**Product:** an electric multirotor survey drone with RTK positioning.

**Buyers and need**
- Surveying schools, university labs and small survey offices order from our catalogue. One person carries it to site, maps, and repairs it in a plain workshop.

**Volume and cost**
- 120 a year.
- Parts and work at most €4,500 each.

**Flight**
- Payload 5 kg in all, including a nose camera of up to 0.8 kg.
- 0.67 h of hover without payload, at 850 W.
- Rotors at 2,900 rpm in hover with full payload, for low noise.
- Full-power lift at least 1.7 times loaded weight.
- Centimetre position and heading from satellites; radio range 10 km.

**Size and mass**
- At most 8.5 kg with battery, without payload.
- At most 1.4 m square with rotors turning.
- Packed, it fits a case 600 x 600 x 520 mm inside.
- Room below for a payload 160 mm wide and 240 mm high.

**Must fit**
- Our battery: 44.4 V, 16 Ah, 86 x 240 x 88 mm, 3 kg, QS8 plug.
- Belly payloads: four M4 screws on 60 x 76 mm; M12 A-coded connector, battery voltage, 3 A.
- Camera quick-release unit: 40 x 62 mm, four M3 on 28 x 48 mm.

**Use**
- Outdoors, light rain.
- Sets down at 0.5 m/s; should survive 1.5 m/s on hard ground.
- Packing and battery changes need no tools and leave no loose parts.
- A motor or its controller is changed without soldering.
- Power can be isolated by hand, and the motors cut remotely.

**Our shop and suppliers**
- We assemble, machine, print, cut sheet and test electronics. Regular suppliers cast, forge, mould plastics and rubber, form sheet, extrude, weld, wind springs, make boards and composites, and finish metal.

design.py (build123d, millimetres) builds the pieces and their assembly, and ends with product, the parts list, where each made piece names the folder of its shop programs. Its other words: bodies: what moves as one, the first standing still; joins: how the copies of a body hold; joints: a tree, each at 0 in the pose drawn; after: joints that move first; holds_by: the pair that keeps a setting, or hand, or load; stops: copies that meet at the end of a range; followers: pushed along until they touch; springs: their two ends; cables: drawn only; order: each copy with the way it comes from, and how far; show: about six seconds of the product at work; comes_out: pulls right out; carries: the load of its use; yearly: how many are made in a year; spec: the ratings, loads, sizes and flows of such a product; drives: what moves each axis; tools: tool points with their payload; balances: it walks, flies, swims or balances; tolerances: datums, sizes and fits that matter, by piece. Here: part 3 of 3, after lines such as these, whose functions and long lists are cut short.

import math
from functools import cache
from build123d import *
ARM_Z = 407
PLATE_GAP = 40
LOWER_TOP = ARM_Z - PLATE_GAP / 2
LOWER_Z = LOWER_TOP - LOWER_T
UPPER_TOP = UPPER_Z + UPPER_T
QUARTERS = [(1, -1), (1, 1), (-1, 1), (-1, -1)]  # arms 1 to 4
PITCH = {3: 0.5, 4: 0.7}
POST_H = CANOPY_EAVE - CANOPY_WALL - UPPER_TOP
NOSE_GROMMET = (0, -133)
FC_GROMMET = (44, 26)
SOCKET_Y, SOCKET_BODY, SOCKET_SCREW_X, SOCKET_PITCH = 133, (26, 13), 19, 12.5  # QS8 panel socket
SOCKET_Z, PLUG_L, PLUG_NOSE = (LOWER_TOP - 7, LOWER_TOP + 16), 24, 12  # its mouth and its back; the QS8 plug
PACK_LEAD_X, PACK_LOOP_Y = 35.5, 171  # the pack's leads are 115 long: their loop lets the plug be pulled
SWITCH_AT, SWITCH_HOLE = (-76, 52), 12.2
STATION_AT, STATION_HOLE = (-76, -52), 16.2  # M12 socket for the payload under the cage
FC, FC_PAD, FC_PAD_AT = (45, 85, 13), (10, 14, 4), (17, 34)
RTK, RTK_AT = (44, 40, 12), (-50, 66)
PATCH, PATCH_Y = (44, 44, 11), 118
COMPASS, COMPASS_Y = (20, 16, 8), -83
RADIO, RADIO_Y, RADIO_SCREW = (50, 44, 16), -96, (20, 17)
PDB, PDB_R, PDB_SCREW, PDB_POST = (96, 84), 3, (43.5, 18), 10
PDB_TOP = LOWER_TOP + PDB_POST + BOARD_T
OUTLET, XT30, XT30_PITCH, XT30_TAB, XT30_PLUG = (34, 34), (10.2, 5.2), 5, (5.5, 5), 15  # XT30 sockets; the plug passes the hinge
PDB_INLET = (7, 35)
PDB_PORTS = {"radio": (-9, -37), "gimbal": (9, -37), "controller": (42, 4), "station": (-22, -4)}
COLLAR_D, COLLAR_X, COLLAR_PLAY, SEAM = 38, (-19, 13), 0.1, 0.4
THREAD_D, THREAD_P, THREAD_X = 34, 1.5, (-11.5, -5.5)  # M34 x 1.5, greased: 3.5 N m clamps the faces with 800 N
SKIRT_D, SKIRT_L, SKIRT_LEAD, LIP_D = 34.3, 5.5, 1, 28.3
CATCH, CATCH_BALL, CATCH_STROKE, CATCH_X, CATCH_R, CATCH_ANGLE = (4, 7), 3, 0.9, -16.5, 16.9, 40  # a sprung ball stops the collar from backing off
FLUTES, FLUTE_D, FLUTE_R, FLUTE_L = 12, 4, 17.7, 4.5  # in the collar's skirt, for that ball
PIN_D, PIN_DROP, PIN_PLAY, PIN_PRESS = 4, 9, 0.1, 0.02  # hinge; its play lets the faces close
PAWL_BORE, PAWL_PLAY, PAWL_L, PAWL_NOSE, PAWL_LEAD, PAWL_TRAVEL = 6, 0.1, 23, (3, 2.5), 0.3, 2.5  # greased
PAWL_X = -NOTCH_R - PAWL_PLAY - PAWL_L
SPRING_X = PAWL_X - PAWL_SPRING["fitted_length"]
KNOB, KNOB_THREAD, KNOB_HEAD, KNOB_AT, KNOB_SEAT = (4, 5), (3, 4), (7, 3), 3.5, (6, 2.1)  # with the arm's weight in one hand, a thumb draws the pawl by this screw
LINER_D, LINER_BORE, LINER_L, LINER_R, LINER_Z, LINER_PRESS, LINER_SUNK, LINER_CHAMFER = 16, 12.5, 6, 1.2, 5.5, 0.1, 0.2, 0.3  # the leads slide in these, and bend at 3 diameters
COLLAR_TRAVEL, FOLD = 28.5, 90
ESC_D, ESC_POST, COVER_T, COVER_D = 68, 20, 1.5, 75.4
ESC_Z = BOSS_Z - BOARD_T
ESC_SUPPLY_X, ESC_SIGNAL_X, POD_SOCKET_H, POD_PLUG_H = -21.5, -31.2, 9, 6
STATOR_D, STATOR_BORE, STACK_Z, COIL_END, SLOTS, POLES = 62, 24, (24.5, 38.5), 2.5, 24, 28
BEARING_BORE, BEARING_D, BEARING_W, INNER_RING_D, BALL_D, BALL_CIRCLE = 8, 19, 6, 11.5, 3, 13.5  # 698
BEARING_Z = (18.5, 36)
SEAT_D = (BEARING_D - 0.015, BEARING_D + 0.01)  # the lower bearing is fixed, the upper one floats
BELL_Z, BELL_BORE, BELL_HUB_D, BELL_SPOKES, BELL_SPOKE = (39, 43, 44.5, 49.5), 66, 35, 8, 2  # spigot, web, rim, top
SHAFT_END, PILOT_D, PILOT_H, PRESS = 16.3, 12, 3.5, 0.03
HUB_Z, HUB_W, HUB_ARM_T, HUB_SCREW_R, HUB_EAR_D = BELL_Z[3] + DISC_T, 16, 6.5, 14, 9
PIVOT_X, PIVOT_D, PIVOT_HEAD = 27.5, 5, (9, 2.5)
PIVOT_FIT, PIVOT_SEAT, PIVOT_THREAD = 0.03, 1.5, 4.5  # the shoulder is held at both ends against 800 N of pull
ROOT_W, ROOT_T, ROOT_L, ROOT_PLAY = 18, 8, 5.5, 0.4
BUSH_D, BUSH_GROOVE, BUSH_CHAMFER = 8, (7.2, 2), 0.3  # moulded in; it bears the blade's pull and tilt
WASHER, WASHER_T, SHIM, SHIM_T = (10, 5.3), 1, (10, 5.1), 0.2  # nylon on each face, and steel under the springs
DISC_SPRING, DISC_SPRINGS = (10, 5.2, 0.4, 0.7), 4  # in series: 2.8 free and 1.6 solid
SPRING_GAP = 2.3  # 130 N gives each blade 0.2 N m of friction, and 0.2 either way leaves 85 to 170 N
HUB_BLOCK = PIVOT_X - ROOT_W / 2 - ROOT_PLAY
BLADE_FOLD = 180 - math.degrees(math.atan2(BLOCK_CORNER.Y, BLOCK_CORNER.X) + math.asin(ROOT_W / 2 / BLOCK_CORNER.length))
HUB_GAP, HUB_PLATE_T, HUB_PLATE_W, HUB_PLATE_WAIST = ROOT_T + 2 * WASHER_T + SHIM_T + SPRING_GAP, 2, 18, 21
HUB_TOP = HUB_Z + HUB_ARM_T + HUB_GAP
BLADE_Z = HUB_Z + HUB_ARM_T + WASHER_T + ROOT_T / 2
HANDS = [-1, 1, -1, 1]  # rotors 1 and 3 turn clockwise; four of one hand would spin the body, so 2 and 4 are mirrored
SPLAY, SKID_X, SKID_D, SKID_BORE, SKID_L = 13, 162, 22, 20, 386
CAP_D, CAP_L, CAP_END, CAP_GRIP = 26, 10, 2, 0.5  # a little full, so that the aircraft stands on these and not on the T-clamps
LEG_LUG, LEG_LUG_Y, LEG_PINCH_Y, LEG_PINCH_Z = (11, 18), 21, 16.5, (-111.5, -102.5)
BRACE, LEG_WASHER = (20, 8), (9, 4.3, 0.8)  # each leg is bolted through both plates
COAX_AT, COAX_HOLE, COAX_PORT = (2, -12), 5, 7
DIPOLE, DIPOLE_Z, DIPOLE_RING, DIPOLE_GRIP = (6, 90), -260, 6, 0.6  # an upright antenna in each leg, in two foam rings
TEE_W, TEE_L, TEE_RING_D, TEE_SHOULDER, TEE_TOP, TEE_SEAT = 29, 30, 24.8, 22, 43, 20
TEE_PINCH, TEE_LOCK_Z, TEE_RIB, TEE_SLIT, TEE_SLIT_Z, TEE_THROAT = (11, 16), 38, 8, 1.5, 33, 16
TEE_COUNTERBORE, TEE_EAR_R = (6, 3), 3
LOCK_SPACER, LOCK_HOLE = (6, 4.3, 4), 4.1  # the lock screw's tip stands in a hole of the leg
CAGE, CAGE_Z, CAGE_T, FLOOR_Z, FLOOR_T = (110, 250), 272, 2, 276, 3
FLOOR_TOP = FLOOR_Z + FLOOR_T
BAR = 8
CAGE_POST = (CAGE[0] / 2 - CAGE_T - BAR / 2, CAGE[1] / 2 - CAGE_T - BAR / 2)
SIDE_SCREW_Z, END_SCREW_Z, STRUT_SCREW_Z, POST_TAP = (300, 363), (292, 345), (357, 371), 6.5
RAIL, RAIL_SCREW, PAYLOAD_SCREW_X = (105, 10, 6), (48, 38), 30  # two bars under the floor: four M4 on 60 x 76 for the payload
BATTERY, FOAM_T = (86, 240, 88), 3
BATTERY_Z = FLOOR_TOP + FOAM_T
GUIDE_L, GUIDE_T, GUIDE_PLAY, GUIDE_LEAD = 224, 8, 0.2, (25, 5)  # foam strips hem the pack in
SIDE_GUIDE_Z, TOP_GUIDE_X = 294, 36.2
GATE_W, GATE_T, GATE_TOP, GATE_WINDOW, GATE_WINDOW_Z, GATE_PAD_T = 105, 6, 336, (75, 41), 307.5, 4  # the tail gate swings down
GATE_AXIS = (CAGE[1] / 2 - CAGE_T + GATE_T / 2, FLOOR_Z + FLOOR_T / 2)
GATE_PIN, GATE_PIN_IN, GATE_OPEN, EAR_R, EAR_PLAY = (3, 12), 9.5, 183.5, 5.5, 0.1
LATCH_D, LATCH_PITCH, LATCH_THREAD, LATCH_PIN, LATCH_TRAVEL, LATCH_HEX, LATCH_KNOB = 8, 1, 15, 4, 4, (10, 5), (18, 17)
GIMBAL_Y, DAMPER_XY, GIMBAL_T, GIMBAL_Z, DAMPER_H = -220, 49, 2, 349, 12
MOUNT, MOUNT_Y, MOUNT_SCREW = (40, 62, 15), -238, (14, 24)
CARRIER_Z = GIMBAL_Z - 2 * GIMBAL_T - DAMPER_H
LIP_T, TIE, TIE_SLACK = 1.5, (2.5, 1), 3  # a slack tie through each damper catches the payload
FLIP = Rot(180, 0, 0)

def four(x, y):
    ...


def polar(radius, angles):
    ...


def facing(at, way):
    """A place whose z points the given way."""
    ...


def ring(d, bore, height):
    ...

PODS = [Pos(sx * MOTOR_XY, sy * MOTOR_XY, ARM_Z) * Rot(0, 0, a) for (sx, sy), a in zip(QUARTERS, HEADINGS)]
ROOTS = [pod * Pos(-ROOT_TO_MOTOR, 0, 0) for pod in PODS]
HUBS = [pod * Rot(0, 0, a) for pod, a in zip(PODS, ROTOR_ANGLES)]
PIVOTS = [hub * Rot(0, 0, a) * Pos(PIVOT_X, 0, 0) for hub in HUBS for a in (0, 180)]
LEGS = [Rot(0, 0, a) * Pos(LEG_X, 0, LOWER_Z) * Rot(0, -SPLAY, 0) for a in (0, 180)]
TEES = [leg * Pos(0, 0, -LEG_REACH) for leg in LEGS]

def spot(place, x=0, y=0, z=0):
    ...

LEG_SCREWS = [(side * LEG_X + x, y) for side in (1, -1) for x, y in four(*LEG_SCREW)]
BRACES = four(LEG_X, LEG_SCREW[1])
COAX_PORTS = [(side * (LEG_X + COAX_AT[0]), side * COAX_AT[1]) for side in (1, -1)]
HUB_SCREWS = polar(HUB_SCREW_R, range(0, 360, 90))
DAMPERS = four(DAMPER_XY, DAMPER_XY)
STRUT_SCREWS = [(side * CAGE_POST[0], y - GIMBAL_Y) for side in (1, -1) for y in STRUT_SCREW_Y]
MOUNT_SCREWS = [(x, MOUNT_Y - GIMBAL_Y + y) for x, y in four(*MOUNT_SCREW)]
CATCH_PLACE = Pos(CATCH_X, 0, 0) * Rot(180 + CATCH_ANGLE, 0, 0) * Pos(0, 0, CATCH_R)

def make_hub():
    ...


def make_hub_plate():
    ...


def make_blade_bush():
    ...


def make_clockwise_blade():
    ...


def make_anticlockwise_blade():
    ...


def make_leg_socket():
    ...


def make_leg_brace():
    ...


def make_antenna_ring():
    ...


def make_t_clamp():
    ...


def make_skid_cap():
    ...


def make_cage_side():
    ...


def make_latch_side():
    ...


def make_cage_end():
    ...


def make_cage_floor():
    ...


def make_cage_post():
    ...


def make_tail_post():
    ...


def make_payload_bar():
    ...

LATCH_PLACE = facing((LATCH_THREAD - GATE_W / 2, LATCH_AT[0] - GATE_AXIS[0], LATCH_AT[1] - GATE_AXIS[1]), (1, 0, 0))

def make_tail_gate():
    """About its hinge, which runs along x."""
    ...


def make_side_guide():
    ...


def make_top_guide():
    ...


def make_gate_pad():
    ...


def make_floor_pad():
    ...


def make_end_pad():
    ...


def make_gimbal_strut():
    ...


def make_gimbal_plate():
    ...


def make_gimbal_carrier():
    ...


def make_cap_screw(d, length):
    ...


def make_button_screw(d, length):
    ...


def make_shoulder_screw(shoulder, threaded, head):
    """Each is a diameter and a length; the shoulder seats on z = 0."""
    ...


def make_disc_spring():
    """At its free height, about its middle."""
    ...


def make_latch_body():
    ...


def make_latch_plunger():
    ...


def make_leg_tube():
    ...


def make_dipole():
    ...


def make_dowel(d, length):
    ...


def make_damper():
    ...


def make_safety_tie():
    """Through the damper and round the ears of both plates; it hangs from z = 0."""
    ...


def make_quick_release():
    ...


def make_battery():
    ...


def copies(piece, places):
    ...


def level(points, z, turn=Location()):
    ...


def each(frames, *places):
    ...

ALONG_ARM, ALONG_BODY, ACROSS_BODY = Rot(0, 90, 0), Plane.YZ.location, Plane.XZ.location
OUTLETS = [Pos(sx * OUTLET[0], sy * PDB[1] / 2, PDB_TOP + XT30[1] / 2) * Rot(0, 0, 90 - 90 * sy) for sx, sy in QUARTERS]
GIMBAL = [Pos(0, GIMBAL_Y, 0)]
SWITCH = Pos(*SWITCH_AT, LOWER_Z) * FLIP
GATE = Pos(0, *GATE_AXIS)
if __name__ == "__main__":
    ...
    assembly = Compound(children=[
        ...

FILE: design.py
        *copies(make_hub(), each(HUBS, Pos(0, 0, HUB_Z))),  # Propeller hub
        *copies(make_hub_plate(), each(HUBS, Pos(0, 0, HUB_TOP))),  # Hub plate
        *copies(make_cap_screw(3, 12), each(HUBS, *level(HUB_SCREWS, HUB_Z + HUB_ARM_T))),  # Hub screw with thread lock
        *copies(make_shoulder_screw((PIVOT_D, PIVOT_SEAT + HUB_GAP + HUB_PLATE_T), (4, PIVOT_THREAD), PIVOT_HEAD), each(PIVOTS, Pos(0, 0, HUB_Z + HUB_ARM_T - PIVOT_SEAT))),  # Pivot screw with thread lock
        *copies(ring(*WASHER, WASHER_T), each(PIVOTS, Pos(0, 0, HUB_Z + HUB_ARM_T), Pos(0, 0, BLADE_Z + ROOT_T / 2))),  # Pivot washer
        *copies(ring(*SHIM, SHIM_T), each(PIVOTS, Pos(0, 0, HUB_TOP - SPRING_GAP - SHIM_T))),  # Pivot shim
        *copies(make_disc_spring(), each(PIVOTS, *[Pos(0, 0, HUB_TOP - SPRING_GAP * (1 - (n + 0.5) / DISC_SPRINGS)) * Rot(180 * n, 0, 0) for n in range(DISC_SPRINGS)])),  # Disc spring
        *copies(make_blade_bush(), each(PIVOTS, Pos(0, 0, BLADE_Z))),  # Blade bush
        *copies(make_clockwise_blade(), each(PIVOTS[0:2] + PIVOTS[4:6], Pos(0, 0, BLADE_Z))),  # Clockwise blade
        *copies(make_anticlockwise_blade(), each(PIVOTS[2:4] + PIVOTS[6:8], Pos(0, 0, BLADE_Z))),  # Anticlockwise blade
        *copies(make_leg_socket(), LEGS),  # Leg socket
        *copies(make_leg_brace(), level(BRACES, LOWER_TOP)),  # Leg brace
        *copies(ring(*LEG_WASHER), level(LEG_SCREWS, UPPER_TOP)),  # Leg washer
        *copies(make_cap_screw(4, 55), level(LEG_SCREWS, UPPER_TOP + LEG_WASHER[2])),  # Leg screw with thread lock
        *copies(make_cap_screw(3, 10), each(LEGS, *[facing((LEG_LUG[0] / 2, LEG_PINCH_Y, z), (1, 0, 0)) for z in LEG_PINCH_Z])),  # Leg pinch screw with thread lock
        *copies(make_leg_tube(), each(TEES, Pos(0, 0, TEE_SEAT))),  # Leg tube
        *copies(make_dipole(), each(LEGS, Pos(0, 0, DIPOLE_Z))),  # Radio antenna
        *copies(make_antenna_ring(), each(LEGS, *[Pos(0, 0, DIPOLE_Z + z) for z in (DIPOLE_RING / 2, DIPOLE[1] - 1.5 * DIPOLE_RING)])),  # Antenna ring
        *copies(make_t_clamp(), TEES),  # T-clamp
        *copies(make_cap_screw(3, 25), each(TEES, *[facing((TEE_COUNTERBORE[1] - TEE_W / 2, side * TEE_PINCH[0], TEE_PINCH[1]), (-1, 0, 0)) for side in (1, -1)])),  # Skid pinch screw with thread lock
        *copies(ring(*LOCK_SPACER), each(TEES, facing((-TEE_W / 2, 0, TEE_LOCK_Z), (-1, 0, 0)))),  # Lock screw spacer
        *copies(make_cap_screw(4, 12), each(TEES, facing((-TEE_W / 2 - LOCK_SPACER[2], 0, TEE_LOCK_Z), (-1, 0, 0)))),  # Leg lock screw with thread lock
        *copies(ring(SKID_D, SKID_BORE, SKID_L), each(TEES, facing((0, -SKID_L / 2, 0), (0, 1, 0)))),  # Skid tube
        *copies(make_skid_cap(), each(TEES, *[facing((0, end * (SKID_L / 2 + CAP_END), 0), (0, -end, 0)) for end in (1, -1)])),  # Skid cap
        Pos(0, 0, FLOOR_Z) * make_cage_floor(),  # Cage floor-1
        *copies(make_payload_bar(), level([(0, -RAIL_SCREW[1]), (0, RAIL_SCREW[1])], FLOOR_Z)),  # Payload bar
        *copies(make_button_screw(3, 8), level(four(*RAIL_SCREW), FLOOR_TOP)),  # Bar screw with thread lock
        *copies(make_cage_post(), level(four(*CAGE_POST)[::3], FLOOR_TOP)),  # Cage post
        *copies(make_tail_post(), [Pos(*CAGE_POST, FLOOR_TOP), Pos(-CAGE_POST[0], CAGE_POST[1], LOWER_Z) * Rot(0, 180, 0)]),  # Tail post
        Pos(CAGE[0] / 2 - CAGE_T, 0, 0) * ALONG_BODY * make_cage_side(),  # Cage side-1
        Pos(-CAGE[0] / 2, 0, 0) * ALONG_BODY * make_latch_side(),  # Latch side-1
        Pos(0, CAGE_T - CAGE[1] / 2, 0) * ACROSS_BODY * make_cage_end(),  # Cage end-1
        *copies(make_button_screw(3, 8), level(four(*CAGE_POST), FLOOR_Z, FLIP) + level(four(*CAGE_POST), LOWER_TOP)),  # Post screw with thread lock
        *copies(make_button_screw(3, 8), [facing((sx * CAGE[0] / 2, sy * CAGE_POST[1], z), (sx, 0, 0)) for sx, sy in QUARTERS for z in SIDE_SCREW_Z]),  # Side screw with thread lock
        *copies(make_button_screw(3, 8), [facing((side * CAGE_POST[0], -CAGE[1] / 2, z), (0, -1, 0)) for side in (1, -1) for z in END_SCREW_Z]),  # End screw with thread lock
        GATE * make_tail_gate(),  # Tail gate-1
        *copies(make_dowel(*GATE_PIN), [GATE * facing((side * (GATE_W / 2 - GATE_PIN_IN), 0, 0), (side, 0, 0)) for side in (1, -1)]),  # Gate pin
        GATE * LATCH_PLACE * make_latch_body(),  # Gate latch-1
        GATE * LATCH_PLACE * make_latch_plunger(),  # Latch plunger-1
        Pos(0, GATE_AXIS[0] - GATE_T / 2, GATE_WINDOW_Z) * ACROSS_BODY * make_gate_pad(),  # Gate pad-1
        Pos(0, 0, FLOOR_TOP) * make_floor_pad(),  # Floor pad-1

        Pos(0, -BATTERY[1] / 2, BATTERY_Z + BATTERY[2] / 2) * ACROSS_BODY * make_end_pad(),  # End pad-1
        *copies(make_side_guide(), [Plane((side * (CAGE[0] / 2 - CAGE_T), 0, SIDE_GUIDE_Z - side * GUIDE_T / 2), (0, 1, 0), (0, 0, side)).location for side in (1, -1)]),  # Side guide
        *copies(make_top_guide(), [Plane((side * TOP_GUIDE_X + GUIDE_T / 2, 0, LOWER_Z), (0, 1, 0), (-1, 0, 0)).location for side in (1, -1)]),  # Top guide
        Pos(0, 0, BATTERY_Z) * make_battery(),  # Battery-1
        *copies(make_gimbal_strut(), [Pos(side * CAGE_POST[0], 0, 0) * ALONG_BODY for side in (1, -1)]),  # Gimbal strut
        *copies(make_cap_screw(3, 16), [facing((side * CAGE_POST[0], BAR / 2 - CAGE_POST[1], z), (0, 1, 0)) for side in (1, -1) for z in STRUT_SCREW_Z]),  # Strut screw with thread lock
        Pos(0, GIMBAL_Y, GIMBAL_Z - GIMBAL_T) * make_gimbal_plate(),  # Gimbal plate-1
        *copies(make_button_screw(3, 6), each(GIMBAL, *level(STRUT_SCREWS, GIMBAL_Z - GIMBAL_T, FLIP), *level(MOUNT_SCREWS, CARRIER_Z + GIMBAL_T))),  # Gimbal screw with thread lock
        *copies(make_damper(), each(GIMBAL, *level(DAMPERS, GIMBAL_Z - GIMBAL_T - DAMPER_H / 2))),  # Gimbal damper
        *copies(make_safety_tie(), each(GIMBAL, *[Pos(x, y, GIMBAL_Z + LIP_T) * Rot(0, 0, 180 * (x < 0)) for x, y in DAMPERS])),  # Safety tie
        Pos(0, GIMBAL_Y, CARRIER_Z) * make_gimbal_carrier(),  # Gimbal carrier-1
        Pos(0, MOUNT_Y, CARRIER_Z) * make_quick_release(),  # Quick-release mount-1
    ])


# ---- The product
def named(piece, *numbers):
    return [f"{piece}-{n}" for n in numbers]


def share(piece, k, count):
    """The copies of arm, rotor or leg k, where each has count of them."""
    return named(piece, *range((k - 1) * count + 1, k * count + 1))


def blade_copy(k, n):
    return f"{'Clockwise' if HANDS[k - 1] < 0 else 'Anticlockwise'} blade-{(k - 1) // 2 * 2 + n}"


def made(name, material, finish, **more):
    return {name: {"folder": name.lower().replace(" ", "_").replace("-", "_"), "material": material, "finish": finish, **more}}


def bought(name, what, material=None, finish=None, grams=None, **more):
    return {name: {"bought": what, **{key: value for key, value in (("material", material), ("finish", finish), ("grams", grams)) if value}, **more}}


def thread(male, d, pitch, start, end):
    return {"male": male, "d": d, "pitch": pitch, "from": list(start), "to": list(end)}


def m3(start, end, male=False):
    return thread(male, 3, PITCH[3], start, end)


def put(names, way=None, travel=40, **more):
    return {"put": [names] if isinstance(names, str) else names, **({"from": list(way), "travel": travel} if way else {}), **more}


def lead(d, colour, *corners):
    """A cable over (body, point) corners, each bent to 3.3 diameters."""
    points, through = [Vector(p) for _, p in corners], []
    ways = [(b - a).normalized() for a, b in zip(points, points[1:])]
    for k, (body, _) in enumerate(corners):
        before, after = ways[max(k - 1, 0)], ways[min(k, len(ways) - 1)]
        back = 3.3 * d * math.tan(math.radians(before.get_angle(after)) / 2)
        for point, way in ((points[k] - before * back, before), (points[k] + after * back, after)):
            if not through or (point - Vector(through[-1][1])).length > 1:
                through.append([body, tuple(point), tuple(way)])
    return {"d": d, "finish": colour + " rubber", "through": through}


def fixed(d, colour, *points):
    return lead(d, colour, *[("frame", p) for p in points])


def arm_lead(k, d, colour, inside, hinge, spread, end_x):
    """From the body through the hinge; in the tube the bundle spreads and makes half a turn."""
    root, pod, arm = ROOTS[k - 1], PODS[k - 1], f"arm {k}"
    turn = [spot(root * Rot(60 * n, 0, 0), 50 + 45 * n, *spread) for n in range(4)]
    outside = [spot(root, 20, *hinge), *turn, spot(pod, end_x, -spread[0], -spread[1])]
    return lead(d, colour, *[("frame", p) for p in (*inside, spot(root, -20, *hinge))], *[(arm, p) for p in outside])


def arm_cables(k):
    """The pair arches up in the body's bay and the signal lead sags: folding draws 20 mm of that slack through the liners."""
    (sx, sy), root, outlet = QUARTERS[k - 1], ROOTS[k - 1], OUTLETS[k - 1]
    cables = []
    for side, colour in ((1, "red"), (-1, "black")):
        y = -side * 1.8
        inside = [spot(outlet, side * XT30_PITCH / 2, XT30_PLUG), spot(outlet, side * XT30_PITCH / 2, XT30_PLUG + 9), spot(root, -97, y, 23), spot(root, -64, y, -9), spot(root, -42, y, LINER_Z - 2.4)]
        cables.append(arm_lead(k, 3.5, colour, inside, (y, LINER_Z - 2.4), (-side * XT30_PITCH / 2, POD_SOCKET_H + POD_PLUG_H / 2 - ESC_Z), ESC_SUPPLY_X - XT30[1] / 2))
    x, y = sx * FC_GROMMET[0], sy * (FC_GROMMET[1] + 2.5)
    inside = [(sx * FC[0] / 2, y, FC_PORT_Z), (x, y, FC_PORT_Z), (x, y, ARM_Z + 9), (x + sx * 20, y + sy * 26, LOWER_TOP + 2), spot(root, -100, 0, -17), spot(root, -64, 0, -13), spot(root, -43, 0, -0.5)]
    return cables + [arm_lead(k, 2.4, "white", inside, (0, LINER_Z - 5), (0, 2.2 - ESC_Z), ESC_SIGNAL_X)]


def body_cables():
    cables, lane, port, low, deck = [], FC_GROMMET[1] - 2.5, PDB_TOP + 4, LOWER_TOP + RADIO[2], UPPER_TOP + 6
    for side, colour in ((-1, "red"), (1, "black")):
        x, run, out = side * SOCKET_PITCH / 2, SOCKET_Z[1] + 15, GATE_TOP + 5.5
        twist = [(side * u, 112 - 7 * n, run + side * v) for n, (u, v) in enumerate(polar(2.4, range(0, 361, 45)))]
        cables.append(fixed(4.4, colour, (side * PACK_LEAD_X, BATTERY[1] / 2 - 1, out), (side * PACK_LEAD_X, PACK_LOOP_Y, out), (x, PACK_LOOP_Y, out), (x, SOCKET_Y, out), (x, SOCKET_Y, SOCKET_Z[0] - PLUG_L)))
        cables.append(fixed(4.4, colour, (x, SOCKET_Y, SOCKET_Z[1]), (x, SOCKET_Y, run), *twist, (side * PDB_INLET[0], PDB_INLET[1], run), (side * PDB_INLET[0], PDB_INLET[1], PDB_TOP)))
    gx, edge, (cx, cy), (px, py), (rx, ry), (tx, ty) = FC_GROMMET[0], FC[0] / 2, *[PDB_PORTS[name] for name in ("controller", "gimbal", "radio", "station")]
    (kx, ky), (sx, sy), tail = RTK_AT, STATION_AT, LOWER_Z + 19
    cables += [
        fixed(2.4, "red", (cx, cy, port), (cx, cy, 416), (gx, lane, 416), (gx, lane, FC_PORT_Z), (edge, lane, FC_PORT_Z)),
        fixed(2, "yellow", (*SWITCH_AT, LOWER_Z + 18), (*SWITCH_AT, 418), (-gx, lane, 418), (-gx, lane, FC_PORT_Z), (-edge, lane, FC_PORT_Z)),
        fixed(2, "blue", (13, RADIO_Y + 14, low), (13, RADIO_Y + 14, 420), (gx, -lane + 1, 420), (gx, -lane + 1, FC_PORT_Z), (edge, -lane + 1, FC_PORT_Z)),
        fixed(2.4, "red", (rx, ry, port), (rx, ry, 414), (rx, RADIO_Y + 14, 414), (rx, RADIO_Y + 14, low)),
        *[fixed(2, colour, (x, FC[1] / 2, deck + 2), (x, ky + x, deck + 2), (kx + RTK[0] / 2, ky + x, deck + 2)) for x, colour in ((-6, "red"), (-3, "black"), (6, "blue"))],
        fixed(2, "green", *[(x, y, deck + dz) for x, y, dz in ((0, -FC[1] / 2, 2), (0, -50, 2), (5, -59, 0), (0, -68, -2), (0, COMPASS_Y + COMPASS[1] / 2, -2))]),
        fixed(1.4, "black", *[(x, y, deck) for x, y in ((kx, ky + RTK[1] / 2), (kx, PATCH_Y), (-PATCH[0] / 2, PATCH_Y))]),
        fixed(1.4, "black", *[(x, y, deck) for x, y in ((kx - 9, ky - RTK[1] / 2), (kx - 9, -PATCH_Y), (-PATCH[0] / 2, -PATCH_Y))]),
        fixed(2.4, "red", (tx, ty, port + 5), (tx, ty, 423), (tx, sy - 1.5, 423), (sx, sy - 1.5, 423), (sx, sy - 1.5, tail)),
        fixed(2, "violet", (-edge, -lane, FC_PORT_Z), (-gx - 2, -lane, FC_PORT_Z), (-gx - 2, -lane, 418), (sx + 16, -lane - 6, 418), (sx, sy + 1.5, 418), (sx, sy + 1.5, tail)),
    ]
    for side, leg, (x, y) in zip((1, -1), LEGS, COAX_PORTS):  # down one limb of the leg socket and into the tube
        top, limb = (side * 20, RADIO_Y + 14), [(-2.5, COAX_AT[1], -38), (0, 0, -68), (0, 0, DIPOLE_Z + DIPOLE[1])]
        cables.append(fixed(1.4, "black", (*top, low), (*top, 411), (side * 30, y, 411), (x, y, 411), (x, y, LOWER_Z - 24), *[spot(leg, *p) for p in limb]))
    nose = (
        (2.6, "black", (2, 0), [(px, py, port), (px, py, 414)]),
        (2.6, "grey", (-2, 0), [(-2, RADIO_Y - 14, low), (-2, RADIO_Y - 14, 414)]),
        (2, "violet", (0, -2.4), [(-edge, -lane + 2.5, FC_PORT_Z), (-gx + 2, -lane + 2.5, FC_PORT_Z), (-gx + 2, -lane + 2.5, 419), (0, -60, 419)]),
    )
    for d, colour, (x, aside), start in nose:
        y, z = NOSE_GROMMET[1] + aside, CARRIER_Z - MOUNT[2] / 2 - aside
        cables.append(fixed(d, colour, *start, (x, y, start[-1][2]), (x, y, z), (x, MOUNT_Y + MOUNT[1] / 2, z)))
    return cables


def root_steps(k):
    root = ROOTS[k - 1]
    out, back, side = tuple(root.x_axis.direction), tuple(-root.x_axis.direction), tuple(root.y_axis.direction)
    return [{"group": f"root {k}", "steps": [
        put(f"Root socket-{k}"), put([f"Collar catch-{k}", f"Catch ball-{k}"], tuple((root * CATCH_PLACE).z_axis.direction), 15),
        put(f"Wire liner-{2 * k - 1}", out, 15), put(f"Pawl spring-{k}", out, 45), put(f"Fold pawl-{k}", out, 35), put(f"Pawl knob{LOCK}-{k}", BELOW, 15),
        {"group": f"fitting {k}", "steps": [put(f"Arm fitting-{k}"), put(f"Wire liner-{2 * k}", back, 15)]}, put(f"@fitting {k}", out, 15), put(f"Hinge pin-{k}", side, 30),
    ]}, put(f"@root {k}", ABOVE), put(f"Arch gasket-{k}", out, 95)]


def arm_steps(k):
    out, back, side = tuple(ROOTS[k - 1].x_axis.direction), tuple(-ROOTS[k - 1].x_axis.direction), tuple(-ROOTS[k - 1].y_axis.direction)
    lower, upper = ([f"Bearing outer ring-{n}", f"Bearing inner ring-{n}"] for n in (2 * k - 1, 2 * k))
    # The upper bearing is pressed on by its inner ring, with the shaft's head on the anvil, and slides into its seat with the rotor.
    # The shaft then enters the lower bearing, whose inner ring stands on a hollow anvil: no press force passes the balls.
    # The ram holds the rotor true by its pilot and the bell's top, so that the magnets pass the stator clear.
    rotor = [put(f"Bell-{k}"), put(f"Motor shaft-{k}", ABOVE, 45), put(f"Magnet ring-{k}", BELOW), put(f"Balance putty-{k}", BELOW, 10), put(f"Shim ring-{k}", BELOW), put(upper, BELOW)]
    pod = [
        put(f"Motor base-{k}"), put(f"Pin guide-{k}", BELOW, 15), put(f"Stator-{k}", ABOVE), put(lower, BELOW), put(f"Wave washer-{k}", ABOVE),
        {"group": f"rotor set {k}", "steps": rotor}, put(f"@rotor set {k}", ABOVE), put(f"Circlip-{k}", BELOW),
        {"group": f"housing {k}", "steps": [put(f"Pod-{k}"), put(share("Lead grommet", k, 3), ABOVE, 15), put(f"Wire bush-{k}", back, 45)]}, put(f"@housing {k}", BELOW),
        put(share("Sealing ring", k, 4), BELOW), put(share("Motor screw" + LOCK, k, 4), BELOW, 50), put(f"Thermal pad-{k}", BELOW),
        {"group": f"controller {k}", "steps": [put(f"Speed controller-{k}"), put([*share("Phase socket", k, 3), f"Pod socket-{k}"], BELOW, 15)]}, put(f"@controller {k}", BELOW),
        put(share("Pod standoff" + PATCH_LOCK, k, 4), BELOW),
    ]
    return [
        put(f"Arm tube-{k}", out, 50), {"group": f"sleeve {k}", "steps": [put(f"Lock collar-{k}"), put(f"Collar O-ring-{k}", out, 15)]}, put(f"@sleeve {k}", out, 250), put(f"Cross screw{LOCK}-{k}", BELOW, 15),
        {"group": f"power unit {k}", "steps": pod}, put(f"@power unit {k}", out, 50), put(f"Key screw{LOCK}-{k}", BELOW, 20), put(share("Pod pinch screw" + LOCK, k, 2), side, 20),
        put(f"Pod plug-{k}", BELOW, 25), put(f"Pod gasket-{k}", BELOW, 15), put(f"Pod cover-{k}", BELOW, 15), put(share("Cover washer", k, 4), BELOW, 15), put(share("Cover screw" + PATCH_LOCK, k, 4), BELOW, 15),
    ]


def propeller_steps(k):
    washers, springs = share("Pivot washer", k, 4), share("Disc spring", k, 2 * DISC_SPRINGS)
    return [
        put(f"Bell disc-{k}", ABOVE, 15), put(f"Propeller hub-{k}", ABOVE, 15), put(share("Hub screw" + LOCK, k, 4), ABOVE, 30), put(washers[::2], ABOVE, 15),
        *[step for n, bush in enumerate(share("Blade bush", k, 2)) for step in ({"group": f"moulding {bush}", "steps": [put(bush), put(blade_copy(k, n + 1), ABOVE, 20)]}, put(f"@moulding {bush}", ABOVE, 20))],
        put(washers[1::2], ABOVE, 15), put(share("Pivot shim", k, 2), ABOVE, 15), *[put(springs[n::DISC_SPRINGS], ABOVE, 15) for n in range(DISC_SPRINGS)],
        put(f"Hub plate-{k}", ABOVE, 15), put(share("Pivot screw" + LOCK, k, 2), ABOVE, 25),
    ]


def leg_steps(k):
    down, out, aft = tuple(-LEGS[k - 1].z_axis.direction), LEGS[k - 1].x_axis.direction, LEGS[k - 1].y_axis.direction
    up, rings = tuple(LEGS[k - 1].z_axis.direction), share("Antenna ring", k, 2)
    aerial = {"group": f"aerial {k}", "steps": [put(f"Radio antenna-{k}"), put(rings[0], down, 20), put(rings[1], up, 20)]}
    return [{"group": f"leg {k}", "steps": [
        put(f"Leg tube-{k}"), aerial, put(f"@aerial {k}", up, 190), put(f"Leg socket-{k}", up, 50), put(f"Key screw{LOCK}-{4 + k}", tuple(aft), 20), put(share("Leg pinch screw" + LOCK, k, 2), tuple(out), 20),
        put(f"T-clamp-{k}", down), put(f"Lock screw spacer-{k}", tuple(-out), 15), put(f"Leg lock screw{LOCK}-{k}", tuple(-out), 20),
        put(f"Skid tube-{k}", tuple(aft), 220), put(share("Skid pinch screw" + LOCK, k, 2), tuple(-out), 30), put(f"Skid cap-{2 * k - 1}", tuple(aft), 15), put(f"Skid cap-{2 * k}", tuple(-aft), 15),
    ]}, put(f"@leg {k}", BELOW, 20), put(share("Leg washer", k, 4), ABOVE, 15), put(share("Leg screw" + LOCK, k, 4), ABOVE, 60)]


ARMS, LOCK, PATCH_LOCK = (1, 2, 3, 4), " with thread lock", " with locking patch"  # a nylon patch all round locks and seals where liquid lock would craze the plastic
EDGE_SEALS = named("End seal", 1, 2) + named("Side seal", 1, 2)
ABOVE, BELOW, AHEAD, BEHIND, RIGHT, LEFT = (0, 0, 1), (0, 0, -1), (0, -1, 0), (0, 1, 0), (1, 0, 0), (-1, 0, 0)
FC_PORT_Z = UPPER_TOP + FC_PAD[2] + FC[2] / 2
UNSCREWED = COLLAR_TRAVEL / THREAD_P * 360
ALUMINIUM, BLACK, GREY, CARBON = "aluminium 6061-T6", "#1c1c1e anodised aluminium", "#4c4d50 anodised aluminium", "#19191b plastic"
FOAM = "foam"  # closed-cell sheet; self-adhesive where it is listed as glued
LAMINATE = "phenolic laminate"
BLADE_NYLON = "PA6-GF30"
MOTOR = "frameless brushless outrunner motor 6214, 120 KV, 24 slots, 28 magnets, sensorless, 50 V, 2.1 N m peak at 26 A in the windings, ending in three 2 mm pins"
SWITCH_UNIT = "flush stainless momentary switch for a 12 mm hole, 2 A"
STATION_UNIT = "M12 panel socket, A-coded, 5 pins, 60 V, 4 A, with its M16 x 1.5 nut"
LATCH_UNIT = "index plunger M8x1, pin 4, travel 4, no rest position"
CATCH_UNIT = "press-in ball plunger 4 x 7, ball 3, stainless, 10 to 16 N"
SCREWS = {
    **{f"{place} screw{LOCK}": "ISO7380 M3x8" for place in ("Lower", "Upper", "Post", "Side", "End", "Bar")},
    "Canopy screw" + PATCH_LOCK: "ISO7380 M3x6", "Cover screw" + PATCH_LOCK: "ISO7380 M3x6", "Board screw" + LOCK: "ISO7380 M3x6", "Gimbal screw" + LOCK: "ISO7380 M3x6",
    "Motor screw" + LOCK: "ISO7380 M4x10", "Leg screw" + LOCK: "ISO4762 M4x55", "Pod pinch screw" + LOCK: "ISO4762 M3x10", "Leg pinch screw" + LOCK: "ISO4762 M3x10",
    "Leg lock screw" + LOCK: "ISO4762 M4x12", "Skid pinch screw" + LOCK: "ISO4762 M3x25", "Strut screw" + LOCK: "ISO4762 M3x16", "Hub screw" + LOCK: "ISO4762 M3x12",
    "Cross screw" + LOCK: "ISO7380 M3x4", "Key screw" + LOCK: "ISO4026 M3x12",
}

product = {
    "name": "Quadcopter RTK survey drone",
    "yearly": 120,
    "balances": True,
    "pieces": {
        **made("Lower plate", LAMINATE, CARBON), **made("Upper plate", LAMINATE, CARBON), **made("Canopy", "ASA", "#3f7fd0 paint"),
        **made("Root socket", ALUMINIUM, GREY, threads=[thread(True, THREAD_D, THREAD_P, *[(x, 0, 0) for x in THREAD_X])]),
        **made("Lock collar", ALUMINIUM, GREY, threads=[thread(False, THREAD_D, THREAD_P, (COLLAR_X[0] + SKIRT_L, 0, 0), (THREAD_X[1], 0, 0))]),
        **made("Fold pawl", "phosphor bronze", "bronze"), **made("Pawl spring", "spring steel", "zinc steel"), **made("Wire liner", "acetal (POM)", "white plastic"),
        **made("Arm fitting", ALUMINIUM, BLACK), **made("Pod", ALUMINIUM, GREY), **made("Pod cover", "PC", "dark grey plastic"), **made("Pod gasket", FOAM, "black foam"), **made("Arch gasket", FOAM, "black foam"),
        **made("Speed controller", "FR4", "green"), **made("Power board", "FR4", "green"), **made("Damping pad", FOAM, "grey foam"),
        **made("Motor base", ALUMINIUM, BLACK), **made("Bell", ALUMINIUM, BLACK), **made("Motor shaft", "stainless steel 303", "stainless steel"), **made("Bell disc", "aluminium 5052-H32", "aluminium"), **made("Pin guide", "PC", "dark grey plastic"),
        **made("Propeller hub", ALUMINIUM, BLACK), **made("Hub plate", ALUMINIUM, "aluminium"), **made("Blade bush", "phosphor bronze", "bronze"),
        **made("Clockwise blade", BLADE_NYLON, "#58595c plastic"), **made("Anticlockwise blade", BLADE_NYLON, "#58595c plastic"),
        **made("Leg socket", ALUMINIUM, BLACK), **made("T-clamp", ALUMINIUM, "#353638 anodised aluminium"), **made("Skid cap", "rubber EPDM", "black rubber"),
        **made("Leg brace", ALUMINIUM, "aluminium"), **made("Antenna ring", FOAM, "black foam"),
        **made("Cage floor", LAMINATE, CARBON), **made("Cage side", LAMINATE, CARBON), **made("Latch side", LAMINATE, CARBON), **made("Cage end", LAMINATE, CARBON),
        **made("Cage post", ALUMINIUM, "aluminium"), **made("Tail post", ALUMINIUM, "aluminium"), **made("Payload bar", ALUMINIUM, BLACK), **made("Tail gate", ALUMINIUM, BLACK),
        **made("Floor pad", FOAM, "black foam"), **made("End pad", FOAM, "black foam"), **made("Gate pad", FOAM, "black foam"), **made("Side guide", FOAM, "black foam"), **made("Top guide", FOAM, "black foam"),
        **made("Gimbal strut", ALUMINIUM, BLACK), **made("Gimbal plate", LAMINATE, CARBON), **made("Gimbal carrier", LAMINATE, CARBON),
        **{name: {"bought": size, "finish": "nickel" if name.startswith("Hub") else "blackened steel"} for name, size in SCREWS.items()},
        **bought("Arm tube", "carbon fibre tube, roll-wrapped 28 x 26, cut to length and drilled by its maker", "carbon fibre", "#333436 plastic", 28),
        **bought("Leg tube", "glass fibre tube, roll-wrapped 20 x 17, black, cut to length and drilled by its maker", "glass fibre", "#202123 plastic", 47),
        **bought("Skid tube", "carbon fibre tube, roll-wrapped 22 x 20, cut to length", "carbon fibre", "#2a2b2d plastic", 39),
        **bought("Stator", MOTOR, "copper on silicon steel", "copper", 143), **bought("Magnet ring", MOTOR, "steel and neodymium magnets", "#5a5b5e steel", 87),
        **bought("Balance putty", "two-part epoxy balancing putty", "epoxy", "blue plastic", 0.07),
        **bought("Bearing outer ring", "BEARING 698"), **bought("Bearing inner ring", "BEARING 698"),
        **bought("Wave washer", "wave spring washer for bearing 626, 18.6 x 15.3 x 0.25, 25 N", "spring steel", "bright steel", 0.17, flexible=True),
        **bought("Circlip", "shaft circlip DIN 471 8 x 0.8, groove 7.6 x 0.9", "spring steel", "blackened spring steel", 0.24, flexible=True),
        **bought("Shim ring", "shim ring 8 x 11 x 1, stainless", "stainless steel 304", "stainless steel", 0.35),
        **bought("Pivot screw" + LOCK, "low-head shoulder screw 5 x 16, M4 x 4.5, 10.9, nickel-plated", "alloy steel 42CrMo4", "nickel", 4, threads=[thread(True, 4, PITCH[4], (0, 0, 0), (0, 0, -PIVOT_THREAD))]),
        **bought("Pawl knob" + LOCK, "shoulder screw 4 x 5, M3 x 4, knurled head, stainless", "stainless steel 303", "stainless steel", 1.5, threads=[m3((0, 0, 0), (0, 0, -KNOB_THREAD[1]), True)]),
        **bought("Disc spring", "disc spring DIN 2093 B, 10 x 5.2 x 0.4, 209 N, stainless", "stainless spring steel 301", "stainless steel", 0.18, flexible=True),
        **bought("Pivot washer", "NYLON M5", finish="black plastic"), **bought("Pivot shim", "shim ring 5 x 10 x 0.2, DIN 988, stainless", "stainless steel 304", "stainless steel", 0.09), **bought("Leg washer", "ISO7089 M4"),
        **bought("Sealing ring", "sealing ring DIN 7603 A, 4 x 8 x 1, aluminium", "aluminium", "aluminium", 0.1),
        **bought("Canopy washer", "NYLON M3", finish="black plastic"), **bought("Cover washer", "NYLON M3", finish="black plastic"),
        **bought("Lock screw spacer", "spacer sleeve 4.3 x 6 x 4, aluminium", "aluminium", BLACK, 0.15), **bought("Safety tie", "cable tie 2.5 x 100, nylon, 80 N", "PA6", "black plastic", 0.25, flexible=True),
        **bought("Hinge pin", "ISO2338 4x20"), **bought("Gate pin", "ISO2338 3x12"), **bought("Collar O-ring", "ORING 28x1.5"),
        **bought("Collar catch", CATCH_UNIT, "stainless steel 304", "stainless steel", 0.35), **bought("Catch ball", CATCH_UNIT, "stainless steel 420", "stainless steel", 0.11),
        **bought("Gate latch", LATCH_UNIT, "stainless steel 303", "stainless steel", 6, threads=[thread(True, LATCH_D, LATCH_PITCH, (0, 0, -1), (0, 0, -LATCH_THREAD))]),
        **bought("Latch plunger", LATCH_UNIT, "stainless steel 303", "black plastic", 6),
        **bought("Plate spacer", "aluminium round spacer M3 x 40, threaded, outside 6", "aluminium", BLACK, 2.4, threads=[m3((0, 0, 0), (0, 0, PLATE_GAP))]),
        **bought("Board post", "hexagon standoff M3 x 10, female-female, 5.5 across flats, aluminium", "aluminium", "aluminium", 0.6, threads=[m3((0, 0, 0), (0, 0, PDB_POST))]),
        **bought("Canopy post" + PATCH_LOCK, "male-female hexagon standoff M3 x 12.5 + 6, 5.5 across flats, aluminium", "aluminium", "aluminium", 0.7, threads=[m3((0, 0, 0), (0, 0, -6), True), m3((0, 0, POST_H), (0, 0, POST_H - 6))]),
        **bought("Pod standoff" + PATCH_LOCK, "male-female hexagon standoff M3 x 20 + 6, 5.5 across flats, aluminium", "aluminium", "aluminium", 1.5, threads=[m3((0, 0, 0), (0, 0, -6), True), m3((0, 0, ESC_POST), (0, 0, ESC_POST - 6))]),
        **bought("Thermal pad", "thermal gap pad 4.5 mm, 6 W/m K, die-cut", "silicone", "grey rubber", 8),
        **bought("Nose grommet", "slim-flange cable grommet 12 x 8, groove 3", "rubber", "black rubber", 1, flexible=True),
        **bought("Deck grommet", "slim-flange cable grommet 16 x 12, groove 2", "rubber", "black rubber", 1.4, flexible=True),
        **bought("Lead grommet", "slim-flange cable grommet 5 x 2, groove 2, stretched over its lead", "rubber", "black rubber", 0.1, flexible=True),
        **bought("Wire bush", "flanged rubber wire bush 20 x 17.5", "rubber EPDM", "black rubber", 0.7),
        **bought("End seal", "self-adhesive EPDM foam tape 3 x 3, cut to 162", "foam", "black foam", 0.3), **bought("Side seal", "self-adhesive EPDM foam tape 3 x 3, cut to 218", "foam", "black foam", 0.4),
        **bought("Gimbal damper", "gimbal damping ball 13 x 12 for 7 mm holes, 2 mm plates", "silicone", "black rubber", 1.6),
        **bought("Quick-release mount", "gimbal quick-release mount with power and data contacts", "aluminium", GREY, 50, threads=[m3((x, y, 0), (x, y, -6)) for x, y in four(*MOUNT_SCREW)]),
        **bought("Battery", "semi-solid lithium battery pack 12S, 44.4 V 16 Ah, 10 C, with protection board and thermistor", "lithium pouch cells in shrink sleeve", "#26272a plastic", 3000),
        **bought("Battery socket", "QS8 panel socket, 110 A, 180 A peak", "PA6", "black plastic", 20, threads=[m3((x, 0, 0), (x, 0, 6)) for x in (-SOCKET_SCREW_X, SOCKET_SCREW_X)]),
        **bought("Battery plug", "QS8-S anti-spark plug, 110 A, 180 A peak", "PA6", "black plastic", 17),
        **bought("Arm socket", "XT30PW-F board socket, 15 A, 30 A peak", "PA6", "yellow plastic", 1.5), **bought("Arm plug", "XT30U-M cable plug, 15 A, 30 A peak", "PA6", "yellow plastic", 1),
        **bought("Pod socket", "XT30UPB-M board socket, 15 A, 30 A peak", "PA6", "yellow plastic", 1), **bought("Pod plug", "XT30 angled female cable plug, 15 A, 30 A peak", "PA6", "yellow plastic", 1),
        **bought("Phase socket", "gold-plated spring socket for a 2 mm pin, 30 A", "brass", "gold", 0.2),
        **bought("Payload socket", STATION_UNIT, "nickel brass", "nickel", 21, threads=[thread(True, 16, 1.5, (0, 0, 0), (0, 0, -15))]),
        **bought("Socket nut", STATION_UNIT, "nickel brass", "nickel", 2.8, threads=[thread(False, 16, 1.5, (0, 0, 0), (0, 0, 3))]),
        **bought("Arming switch", SWITCH_UNIT, "stainless steel 304", "stainless steel", 5, threads=[thread(True, 12, 0.75, (0, 0, 0), (0, 0, -12))]),
        **bought("Arming button", SWITCH_UNIT, "stainless steel 304", "stainless steel", 0.8),
        **bought("Switch nut", SWITCH_UNIT, "nickel brass", "nickel", 1.1, threads=[thread(False, 12, 0.75, (0, 0, 0), (0, 0, 3))]),
        **bought("Flight controller", "flight controller with two IMUs, barometer and log card, 5 V 2.5 W", "PC", "orange plastic", 40),
        **bought("Compass", "three-axis compass module, 5 V", "PC", "dark grey plastic", 4),
        **bought("RTK receiver", "multiband dual-antenna RTK GNSS receiver, 5 V 1 W", "PC", "dark grey plastic", 25),
        **bought("GNSS antenna", "multiband GNSS patch antenna 44 x 44", "ceramic in ABS", "white plastic", 25),
        **bought("Radio", "data and video radio air unit 2.4 GHz, 10 km, 12 V 6 W, with two antenna sockets", "aluminium", BLACK, 55, threads=[m3((x, y, 0), (x, y, 7)) for x, y in four(*RADIO_SCREW)]),
        **bought("Radio antenna", "sleeve dipole antenna 2.4 GHz, 6 x 90, on coax with an MMCX plug", "ABS", "black plastic", 5),
    },
    "bodies": {
        "frame": ["Lower plate-1"],
        "arming button": ["Arming button-1"],
        "gate": ["Tail gate-1", "Gate pad-1", "Gate latch-1", *named("Gate pin", 1, 2)],
        "latch": ["Latch plunger-1"],
        **{f"arm {k}": [
            *[f"{piece}-{k}" for piece in ("Arm fitting", "Arm tube", "Cross screw" + LOCK, "Pod", "Key screw" + LOCK, "Wire bush", "Thermal pad", "Speed controller", "Pod socket", "Pod plug")],
            *[f"{piece}-{k}" for piece in ("Pod gasket", "Pod cover", "Motor base", "Pin guide", "Stator", "Wave washer")], f"Wire liner-{2 * k}",
            *share("Pod pinch screw" + LOCK, k, 2), *share("Pod standoff" + PATCH_LOCK, k, 4), *share("Cover washer", k, 4), *share("Cover screw" + PATCH_LOCK, k, 4),
            *share("Motor screw" + LOCK, k, 4), *share("Sealing ring", k, 4), *share("Bearing outer ring", k, 2), *share("Lead grommet", k, 3), *share("Phase socket", k, 3),
        ] for k in ARMS},
        **{f"collar {k}": [f"Lock collar-{k}", f"Collar O-ring-{k}"] for k in ARMS},
        **{f"pawl {k}": [f"Fold pawl-{k}", f"Pawl knob{LOCK}-{k}"] for k in ARMS},
        **{f"catch {k}": [f"Catch ball-{k}"] for k in ARMS},
        **{f"rotor {k}": [
            *[f"{piece}-{k}" for piece in ("Bell", "Magnet ring", "Balance putty", "Motor shaft", "Shim ring", "Circlip", "Bell disc", "Propeller hub", "Hub plate")],
            *share("Bearing inner ring", k, 2), *share("Hub screw" + LOCK, k, 4), *share("Pivot screw" + LOCK, k, 2), *share("Pivot washer", k, 4), *share("Pivot shim", k, 2), *share("Disc spring", k, 2 * DISC_SPRINGS),
        ] for k in ARMS},
        **{f"blade {k}{letter}": [blade_copy(k, n + 1), share("Blade bush", k, 2)[n]] for k in ARMS for n, letter in enumerate("ab")},
    },
    "joins": [
        *[[f"{a}-{k}", f"{b}-{k}", how] for k in ARMS for a, b, how in (
            ("Hinge pin", "Root socket", "press"), ("Collar catch", "Root socket", "press"), ("Arch gasket", "Root socket", "glue"), ("Arm tube", "Arm fitting", "glue"),
            ("Pod", "Arm tube", "clamp"), ("Wire bush", "Pod", "press"), ("Pod socket", "Speed controller", "solder"), ("Stator", "Motor base", "glue"), ("Pin guide", "Motor base", "glue"),
            ("Magnet ring", "Bell", "glue"), ("Balance putty", "Magnet ring", "glue"), ("Motor shaft", "Bell", "press"),
        )],
        *[[liner, f"{piece}-{k}", "press"] for k in ARMS for liner, piece in zip(share("Wire liner", k, 2), ("Root socket", "Arm fitting"))],
        *[[socket, f"Speed controller-{k}", "solder"] for k in ARMS for socket in share("Phase socket", k, 3)],
        *[[f"Bearing outer ring-{2 * k - 1}", f"Motor base-{k}", "press"] for k in ARMS],
        *[[f"Bearing inner ring-{n}", f"Motor shaft-{k}", "press"] for k in ARMS for n in (2 * k - 1, 2 * k)],  # a push fit, held by shim and circlip
        *[[blade_copy(k, n + 1), bush, "overmould"] for k in ARMS for n, bush in enumerate(share("Blade bush", k, 2))],
        *[[f"Arm socket-{k}", "Power board-1", "solder"] for k in ARMS],
        *[[f"Damping pad-{k}", other, "glue"] for k in ARMS for other in ("Upper plate-1", "Flight controller-1")],
        *[[unit, "Upper plate-1", "glue"] for unit in ["RTK receiver-1", "Compass-1", *named("GNSS antenna", 1, 2)]],  # on double-sided tape
        *[[f"Gimbal damper-{k}", plate, "snap"] for k in ARMS for plate in ("Gimbal plate-1", "Gimbal carrier-1")],
        *[[f"{a}-{k}", f"{b}-{k}", "clamp"] for k in (1, 2) for a, b in (("Leg socket", "Leg tube"), ("T-clamp", "Leg tube"), ("T-clamp", "Skid tube"))],
        *[[cap, f"Skid tube-{k}", "press"] for k in (1, 2) for cap in share("Skid cap", k, 2)],
        *[[holder, f"{piece}-{k}", "press"] for k in (1, 2) for holder in share("Antenna ring", k, 2) for piece in ("Radio antenna", "Leg tube")],
        *[[pin, "Tail gate-1", "press"] for pin in named("Gate pin", 1, 2)],
        *[[pad, plate, "glue"] for pad, plate in (("Floor pad-1", "Cage floor-1"), ("End pad-1", "Cage end-1"), ("Gate pad-1", "Tail gate-1"), ("Side guide-1", "Cage side-1"), ("Side guide-2", "Latch side-1"))],
        *[[strip, "Lower plate-1", "glue"] for strip in EDGE_SEALS + named("Top guide", 1, 2)],
        *[[f"Deck grommet-{k}", "Upper plate-1", "snap"] for k in ARMS], ["Nose grommet-1", "Lower plate-1", "snap"],
        *[[f"Safety tie-{k}", f"Gimbal damper-{k}", "tie"] for k in ARMS],
        *[[f"{end} plug-{k}", f"{end} socket-{k}", "press"] for k in ARMS for end in ("Arm", "Pod")], ["Battery plug-1", "Battery socket-1", "press"],  # held by their sprung contacts, and pulled by hand
    ],
    "joints": [
        *[{"name": f"fold {k}", "type": "hinge", "on": "frame", "moves": f"arm {k}", "at": spot(ROOTS[k - 1], z=-PIN_DROP), "axis": tuple(ROOTS[k - 1].y_axis.direction), "range": [0, FOLD], "after": {f"collar {k}": UNSCREWED, f"pawl {k}": PAWL_TRAVEL}, "holds_by": [f"Fold pawl-{k}", f"Arm fitting-{k}"]} for k in ARMS],
        # A collar leaves the socket's thread after five turns and is slid the rest of its travel
        *[{"name": f"collar {k}", "type": "screw", "on": f"arm {k}", "moves": f"collar {k}", "at": spot(ROOTS[k - 1]), "axis": tuple(ROOTS[k - 1].x_axis.direction), "pitch": THREAD_P, "range": [0, UNSCREWED], "comes_out": True, "holds_by": [f"Collar O-ring-{k}", f"Arm tube-{k}"]} for k in ARMS],
        *[{"name": f"pawl {k}", "type": "slide", "on": "frame", "moves": f"pawl {k}", "at": spot(ROOTS[k - 1], PAWL_X, 0, -PIN_DROP), "axis": tuple(-ROOTS[k - 1].x_axis.direction), "range": [0, PAWL_TRAVEL]} for k in ARMS],
        *[{"name": f"catch {k}", "type": "slide", "on": "frame", "moves": f"catch {k}", "at": spot(ROOTS[k - 1] * CATCH_PLACE), "axis": tuple(-(ROOTS[k - 1] * CATCH_PLACE).z_axis.direction), "range": [FLUTE_R - CATCH_R - CATCH_STROKE, FLUTE_R - CATCH_R]} for k in ARMS],
        *[{"name": f"rotor {k}", "type": "hinge", "on": f"arm {k}", "moves": f"rotor {k}", "at": spot(PODS[k - 1], z=STACK_Z[0]), "axis": (0, 0, HANDS[k - 1])} for k in ARMS],
        *[{"name": f"blade {k}{letter}", "type": "hinge", "on": f"rotor {k}", "moves": f"blade {k}{letter}", "at": spot(PIVOTS[2 * k - 2 + n], z=BLADE_Z), "axis": ABOVE, "range": [-BLADE_FOLD, BLADE_FOLD], "holds_by": [share("Pivot washer", k, 4)[2 * n + 1], blade_copy(k, n + 1)]} for k in ARMS for n, letter in enumerate("ab")],
        {"name": "arming button", "type": "slide", "on": "frame", "moves": "arming button", "at": spot(SWITCH), "axis": ABOVE, "range": [0, 1.5]},
        {"name": "gate", "type": "hinge", "on": "frame", "moves": "gate", "at": spot(GATE), "axis": LEFT, "range": [0, GATE_OPEN], "after": {"latch": LATCH_TRAVEL}, "holds_by": ["Latch plunger-1", "Latch side-1"]},
        {"name": "latch", "type": "slide", "on": "gate", "moves": "latch", "at": spot(GATE * LATCH_PLACE), "axis": RIGHT, "range": [0, LATCH_TRAVEL]},
    ],
    "stops": [
        *[{"joint": f"fold {k}", "at": at, "between": [f"Arm fitting-{k}", f"Root socket-{k}"]} for k in ARMS for at in (0, FOLD)],
        *[{"joint": f"pawl {k}", "at": at, "between": [f"Pawl knob{LOCK}-{k}", f"Root socket-{k}"]} for k in ARMS for at in (0, PAWL_TRAVEL)],
        *[{"joint": f"collar {k}", "at": 0, "between": [f"Lock collar-{k}", f"Arm fitting-{k}"]} for k in ARMS],
        *[{"joint": f"blade {k}{letter}", "at": at, "between": [blade_copy(k, n + 1), f"Propeller hub-{k}"]} for k in ARMS for n, letter in enumerate("ab") for at in (-BLADE_FOLD, BLADE_FOLD)],
        {"joint": "gate", "at": 0, "between": ["Tail gate-1", "Tail post-1"]}, {"joint": "gate", "at": GATE_OPEN, "between": ["Tail gate-1", "Cage floor-1"]},
    ],
    "followers": [{"joint": f"catch {k}", "between": [f"Catch ball-{k}", f"Lock collar-{k}"], "toward": -1} for k in ARMS],
    "springs": [{"copy": f"Pawl spring-{k}", "from": ["frame", spot(ROOTS[k - 1], SPRING_X, 0, -PIN_DROP)], "to": [f"pawl {k}", spot(ROOTS[k - 1], PAWL_X, 0, -PIN_DROP)]} for k in ARMS],
    "drives": [{"joint": f"rotor {k}", "by": [f"Stator-{k}", f"Magnet ring-{k}"], "rated": 1.05, "peak": 2.1, "speed": 4200 * 6, "brake": False} for k in ARMS],
    "tools": [{"on": "Cage floor-1", "at": [0, 0, FLOOR_Z - RAIL[2]], "payload_kg": 5}],  # all payload together, a camera on the nose included
    "carries": [{"on": named("Payload bar", 1, 2), "newtons": 49}, {"on": ["Quick-release mount-1"], "newtons": 8}],
    # Supply rails
    #   44.4 V (50.4 full), 32 A in loaded hover, 100 A peak with all the rails below: battery, QS8-S plug, twisted 10 AWG pair, power board with its current sensor.
    #   44.4 V, 8 A in hover and 24 A peak for each arm: 14 AWG pair with an XT30 plug at each end, through hinge and tube, to the speed controller.
    #   44.4 V, 3 A, own fuse: payload socket beside the cage.
    #   24 V, 1 A: converter with its own fuse, by a 4-pin plug to the quick-release mount.
    #   12 V, 1 A: converter with its own fuse, by a 2-pin plug to the radio.
    #   5 V, 1 A: converter with its own fuse, by a 6-pin plug to the flight controller, which feeds RTK receiver and compass.
    #   The pack's own protection board guards the main leads and the arms.
    # Each motor: three pins in the sockets of its speed controller, which reads the rotor's place from the windings; no brake, no encoder.
    # Each speed controller: throttle and telemetry by the white lead in its arm; it limits the windings to 26 A and the rotor to 4,200 rpm.
    # Flight controller: battery volts and amperes from the power board; radio, RTK receiver and compass by serial leads; antennas by coax.
    # Payloads: trigger and exposure mark by the violet leads, from socket and mount to the flight controller; the mount's video to the radio.
    # Stop: the arming switch and the remote motor cut end the throttle signal, and the bridges switch off without it. The battery plug isolates all.
    "cables": [*[cable for k in ARMS for cable in arm_cables(k)], *body_cables()],
    "order": [
        put("Lower plate-1"), put(EDGE_SEALS + named("Top guide", 1, 2), BELOW, 10), *[step for k in ARMS for step in root_steps(k)],

        put(share("Plate spacer", 1, 4), ABOVE, 50), put(share("Board post", 1, 4), ABOVE, 50),
        put(["Radio-1", "Battery socket-1"], ABOVE, 60), put(share("Lower screw" + LOCK, 1, 30), BELOW, 25), put("Nose grommet-1", ABOVE, 20),
        put(["Arming switch-1", "Arming button-1"], BELOW, 30), put("Switch nut-1", ABOVE, 30), put("Payload socket-1", BELOW, 30), put("Socket nut-1", ABOVE, 30),
        {"group": "distribution", "steps": [put("Power board-1"), put(named("Arm socket", *ARMS), ABOVE, 20)]}, put("@distribution", ABOVE, 50), put(share("Board screw" + LOCK, 1, 4), ABOVE),
        {"group": "cage", "steps": [
            put("Cage floor-1"), put(named("Payload bar", 1, 2), BELOW, 20), put(share("Bar screw" + LOCK, 1, 4), ABOVE, 20), put("Floor pad-1", ABOVE, 20),
            put(named("Cage post", 1, 2) + named("Tail post", 1, 2), ABOVE, 20), put(share("Post screw" + LOCK, 1, 4), BELOW, 20),
            {"group": "front end", "steps": [put("Cage end-1"), put("End pad-1", BEHIND, 20)]}, put("@front end", AHEAD, 20), put(share("End screw" + LOCK, 1, 4), AHEAD, 20),
            put(named("Gimbal strut", 1, 2), AHEAD, 20), put(share("Strut screw" + LOCK, 1, 4), BEHIND, 25),
            {"group": "right side", "steps": [put("Cage side-1"), put("Side guide-1", LEFT, 20)]}, put("@right side", RIGHT, 20), put(share("Side screw" + LOCK, 1, 4), RIGHT, 20),
            {"group": "left side", "steps": [put("Latch side-1"), put("Side guide-2", RIGHT, 20)]}, put("@left side", LEFT, 20), put(share("Side screw" + LOCK, 2, 4), LEFT, 20),
            put("Gimbal plate-1", BELOW, 20), put(share("Gimbal screw" + LOCK, 1, 4), BELOW, 20), put(share("Gimbal damper", 1, 4), BELOW, 25),
            {"group": "carrier", "steps": [put("Gimbal carrier-1"), put("Quick-release mount-1", BELOW, 20), put(share("Gimbal screw" + LOCK, 2, 4), ABOVE, 20)]}, put("@carrier", BELOW, 20),
            put(named("Safety tie", *ARMS), in_place="tied"),
        ]},
        put("@cage", BELOW), put(share("Post screw" + LOCK, 2, 4), ABOVE, 55),
        *[step for k in ARMS for step in arm_steps(k)],
        put(named("Arm plug", 1, 4), None, path=[[0, -8, 0], [0, 0, 40]]), put(named("Arm plug", 2, 3), None, path=[[0, 8, 0], [0, 0, 40]]), put(named("Leg brace", *ARMS), ABOVE, 50),
        {"group": "upper deck", "steps": [
            put("Upper plate-1"), put(named("Deck grommet", *ARMS), ABOVE, 15), put(named("Damping pad", *ARMS), ABOVE, 15),
            put(["Flight controller-1", "RTK receiver-1", "Compass-1", *named("GNSS antenna", 1, 2)], ABOVE, 25),
        ]},
        put("@upper deck", ABOVE), put(share("Upper screw" + LOCK, 1, 16), ABOVE, 30), put(named("Canopy post" + PATCH_LOCK, *ARMS), ABOVE, 30),
        *[step for k in (1, 2) for step in leg_steps(k)],
        put("Canopy-1", ABOVE, 90), put(named("Canopy washer", *ARMS), ABOVE, 25), put(named("Canopy screw" + PATCH_LOCK, *ARMS), ABOVE, 25),
        *[step for k in ARMS for step in propeller_steps(k)],
        put("Battery-1", BEHIND, 260), {"group": "tail gate", "steps": [put("Tail gate-1"), put("Gate pad-1", AHEAD, 20)]}, put("@tail gate", BEHIND, 30),
        put("Gate pin-1", RIGHT, 15), put("Gate pin-2", LEFT, 15), put(["Gate latch-1", "Latch plunger-1"], None, path=[[21, 0, 0], [0, 30, 0]]),
        put("Battery plug-1", BELOW, 20),
    ],
    "show": [
        {"move": {"arming button": 1.5}, "seconds": 0.2}, {"move": {"arming button": 0}, "seconds": 0.2},
        {"move": {f"rotor {k}": 1800 for k in ARMS}, "seconds": 3, "steady": True},
        {"move": {**{f"blade {k}{letter}": angle for k in ARMS for letter, angle in (("a", 85), ("b", -85))}, **{f"collar {k}": UNSCREWED for k in ARMS}, "latch": LATCH_TRAVEL}, "seconds": 1.3},
        {"move": {f"pawl {k}": PAWL_TRAVEL for k in ARMS}, "seconds": 0.1},
        {"move": {**{f"fold {k}": FOLD for k in ARMS}, "gate": 180}, "seconds": 1.4},
        {"move": {f"pawl {k}": 0 for k in ARMS}, "seconds": 0.1},
    ],
    "tolerances": {
        "Motor shaft": {"features": [{"at": [BEARING_BORE / 2, 0, sum(BEARING_Z) / 2], "size": "js6"}, {"at": [(BEARING_BORE + PRESS) / 2, 0, BELL_Z[2] + 2], "size": "js6"}]},
        "Motor base": {"features": [{"at": [d / 2, 0, z + BEARING_W / 2], "size": "JS7"} for d, z in zip(SEAT_D, BEARING_Z)]},
        "Propeller hub": {"features": [{"at": [x, 0, HUB_ARM_T - PIVOT_SEAT / 2], "d": PIVOT_D + PIVOT_FIT, "position": 0.05} for x in (-PIVOT_X, PIVOT_X)] + [
            *[{"at": at, "place": 0.05} for side in (1, -1) for at in ([side * HUB_BLOCK, 0, HUB_ARM_T + HUB_GAP / 2], [side * (PIVOT_X + PIVOT_D), 0, HUB_ARM_T])],
            {"at": [0, HUB_W / 2 - 1, HUB_ARM_T + HUB_GAP], "place": 0.05},
        ]},
        "Blade bush": {"features": [{"at": [BUSH_D / 2 - 0.5, 0, ROOT_T / 2], "place": 0.05}]},
        "Hub plate": {"features": [{"at": [x, 0, HUB_PLATE_T / 2], "position": 0.05} for x in (-PIVOT_X, PIVOT_X)]},
    },
    # The body is a rain hood, not a sealed box: the lower plate's vents cool and drain it.
    "spec": {"grams": 7500, "volts": 44.4, "watts": 850, "run_hours": 0.67, "use": "aircraft, outdoor", "rpm": 2900},
}
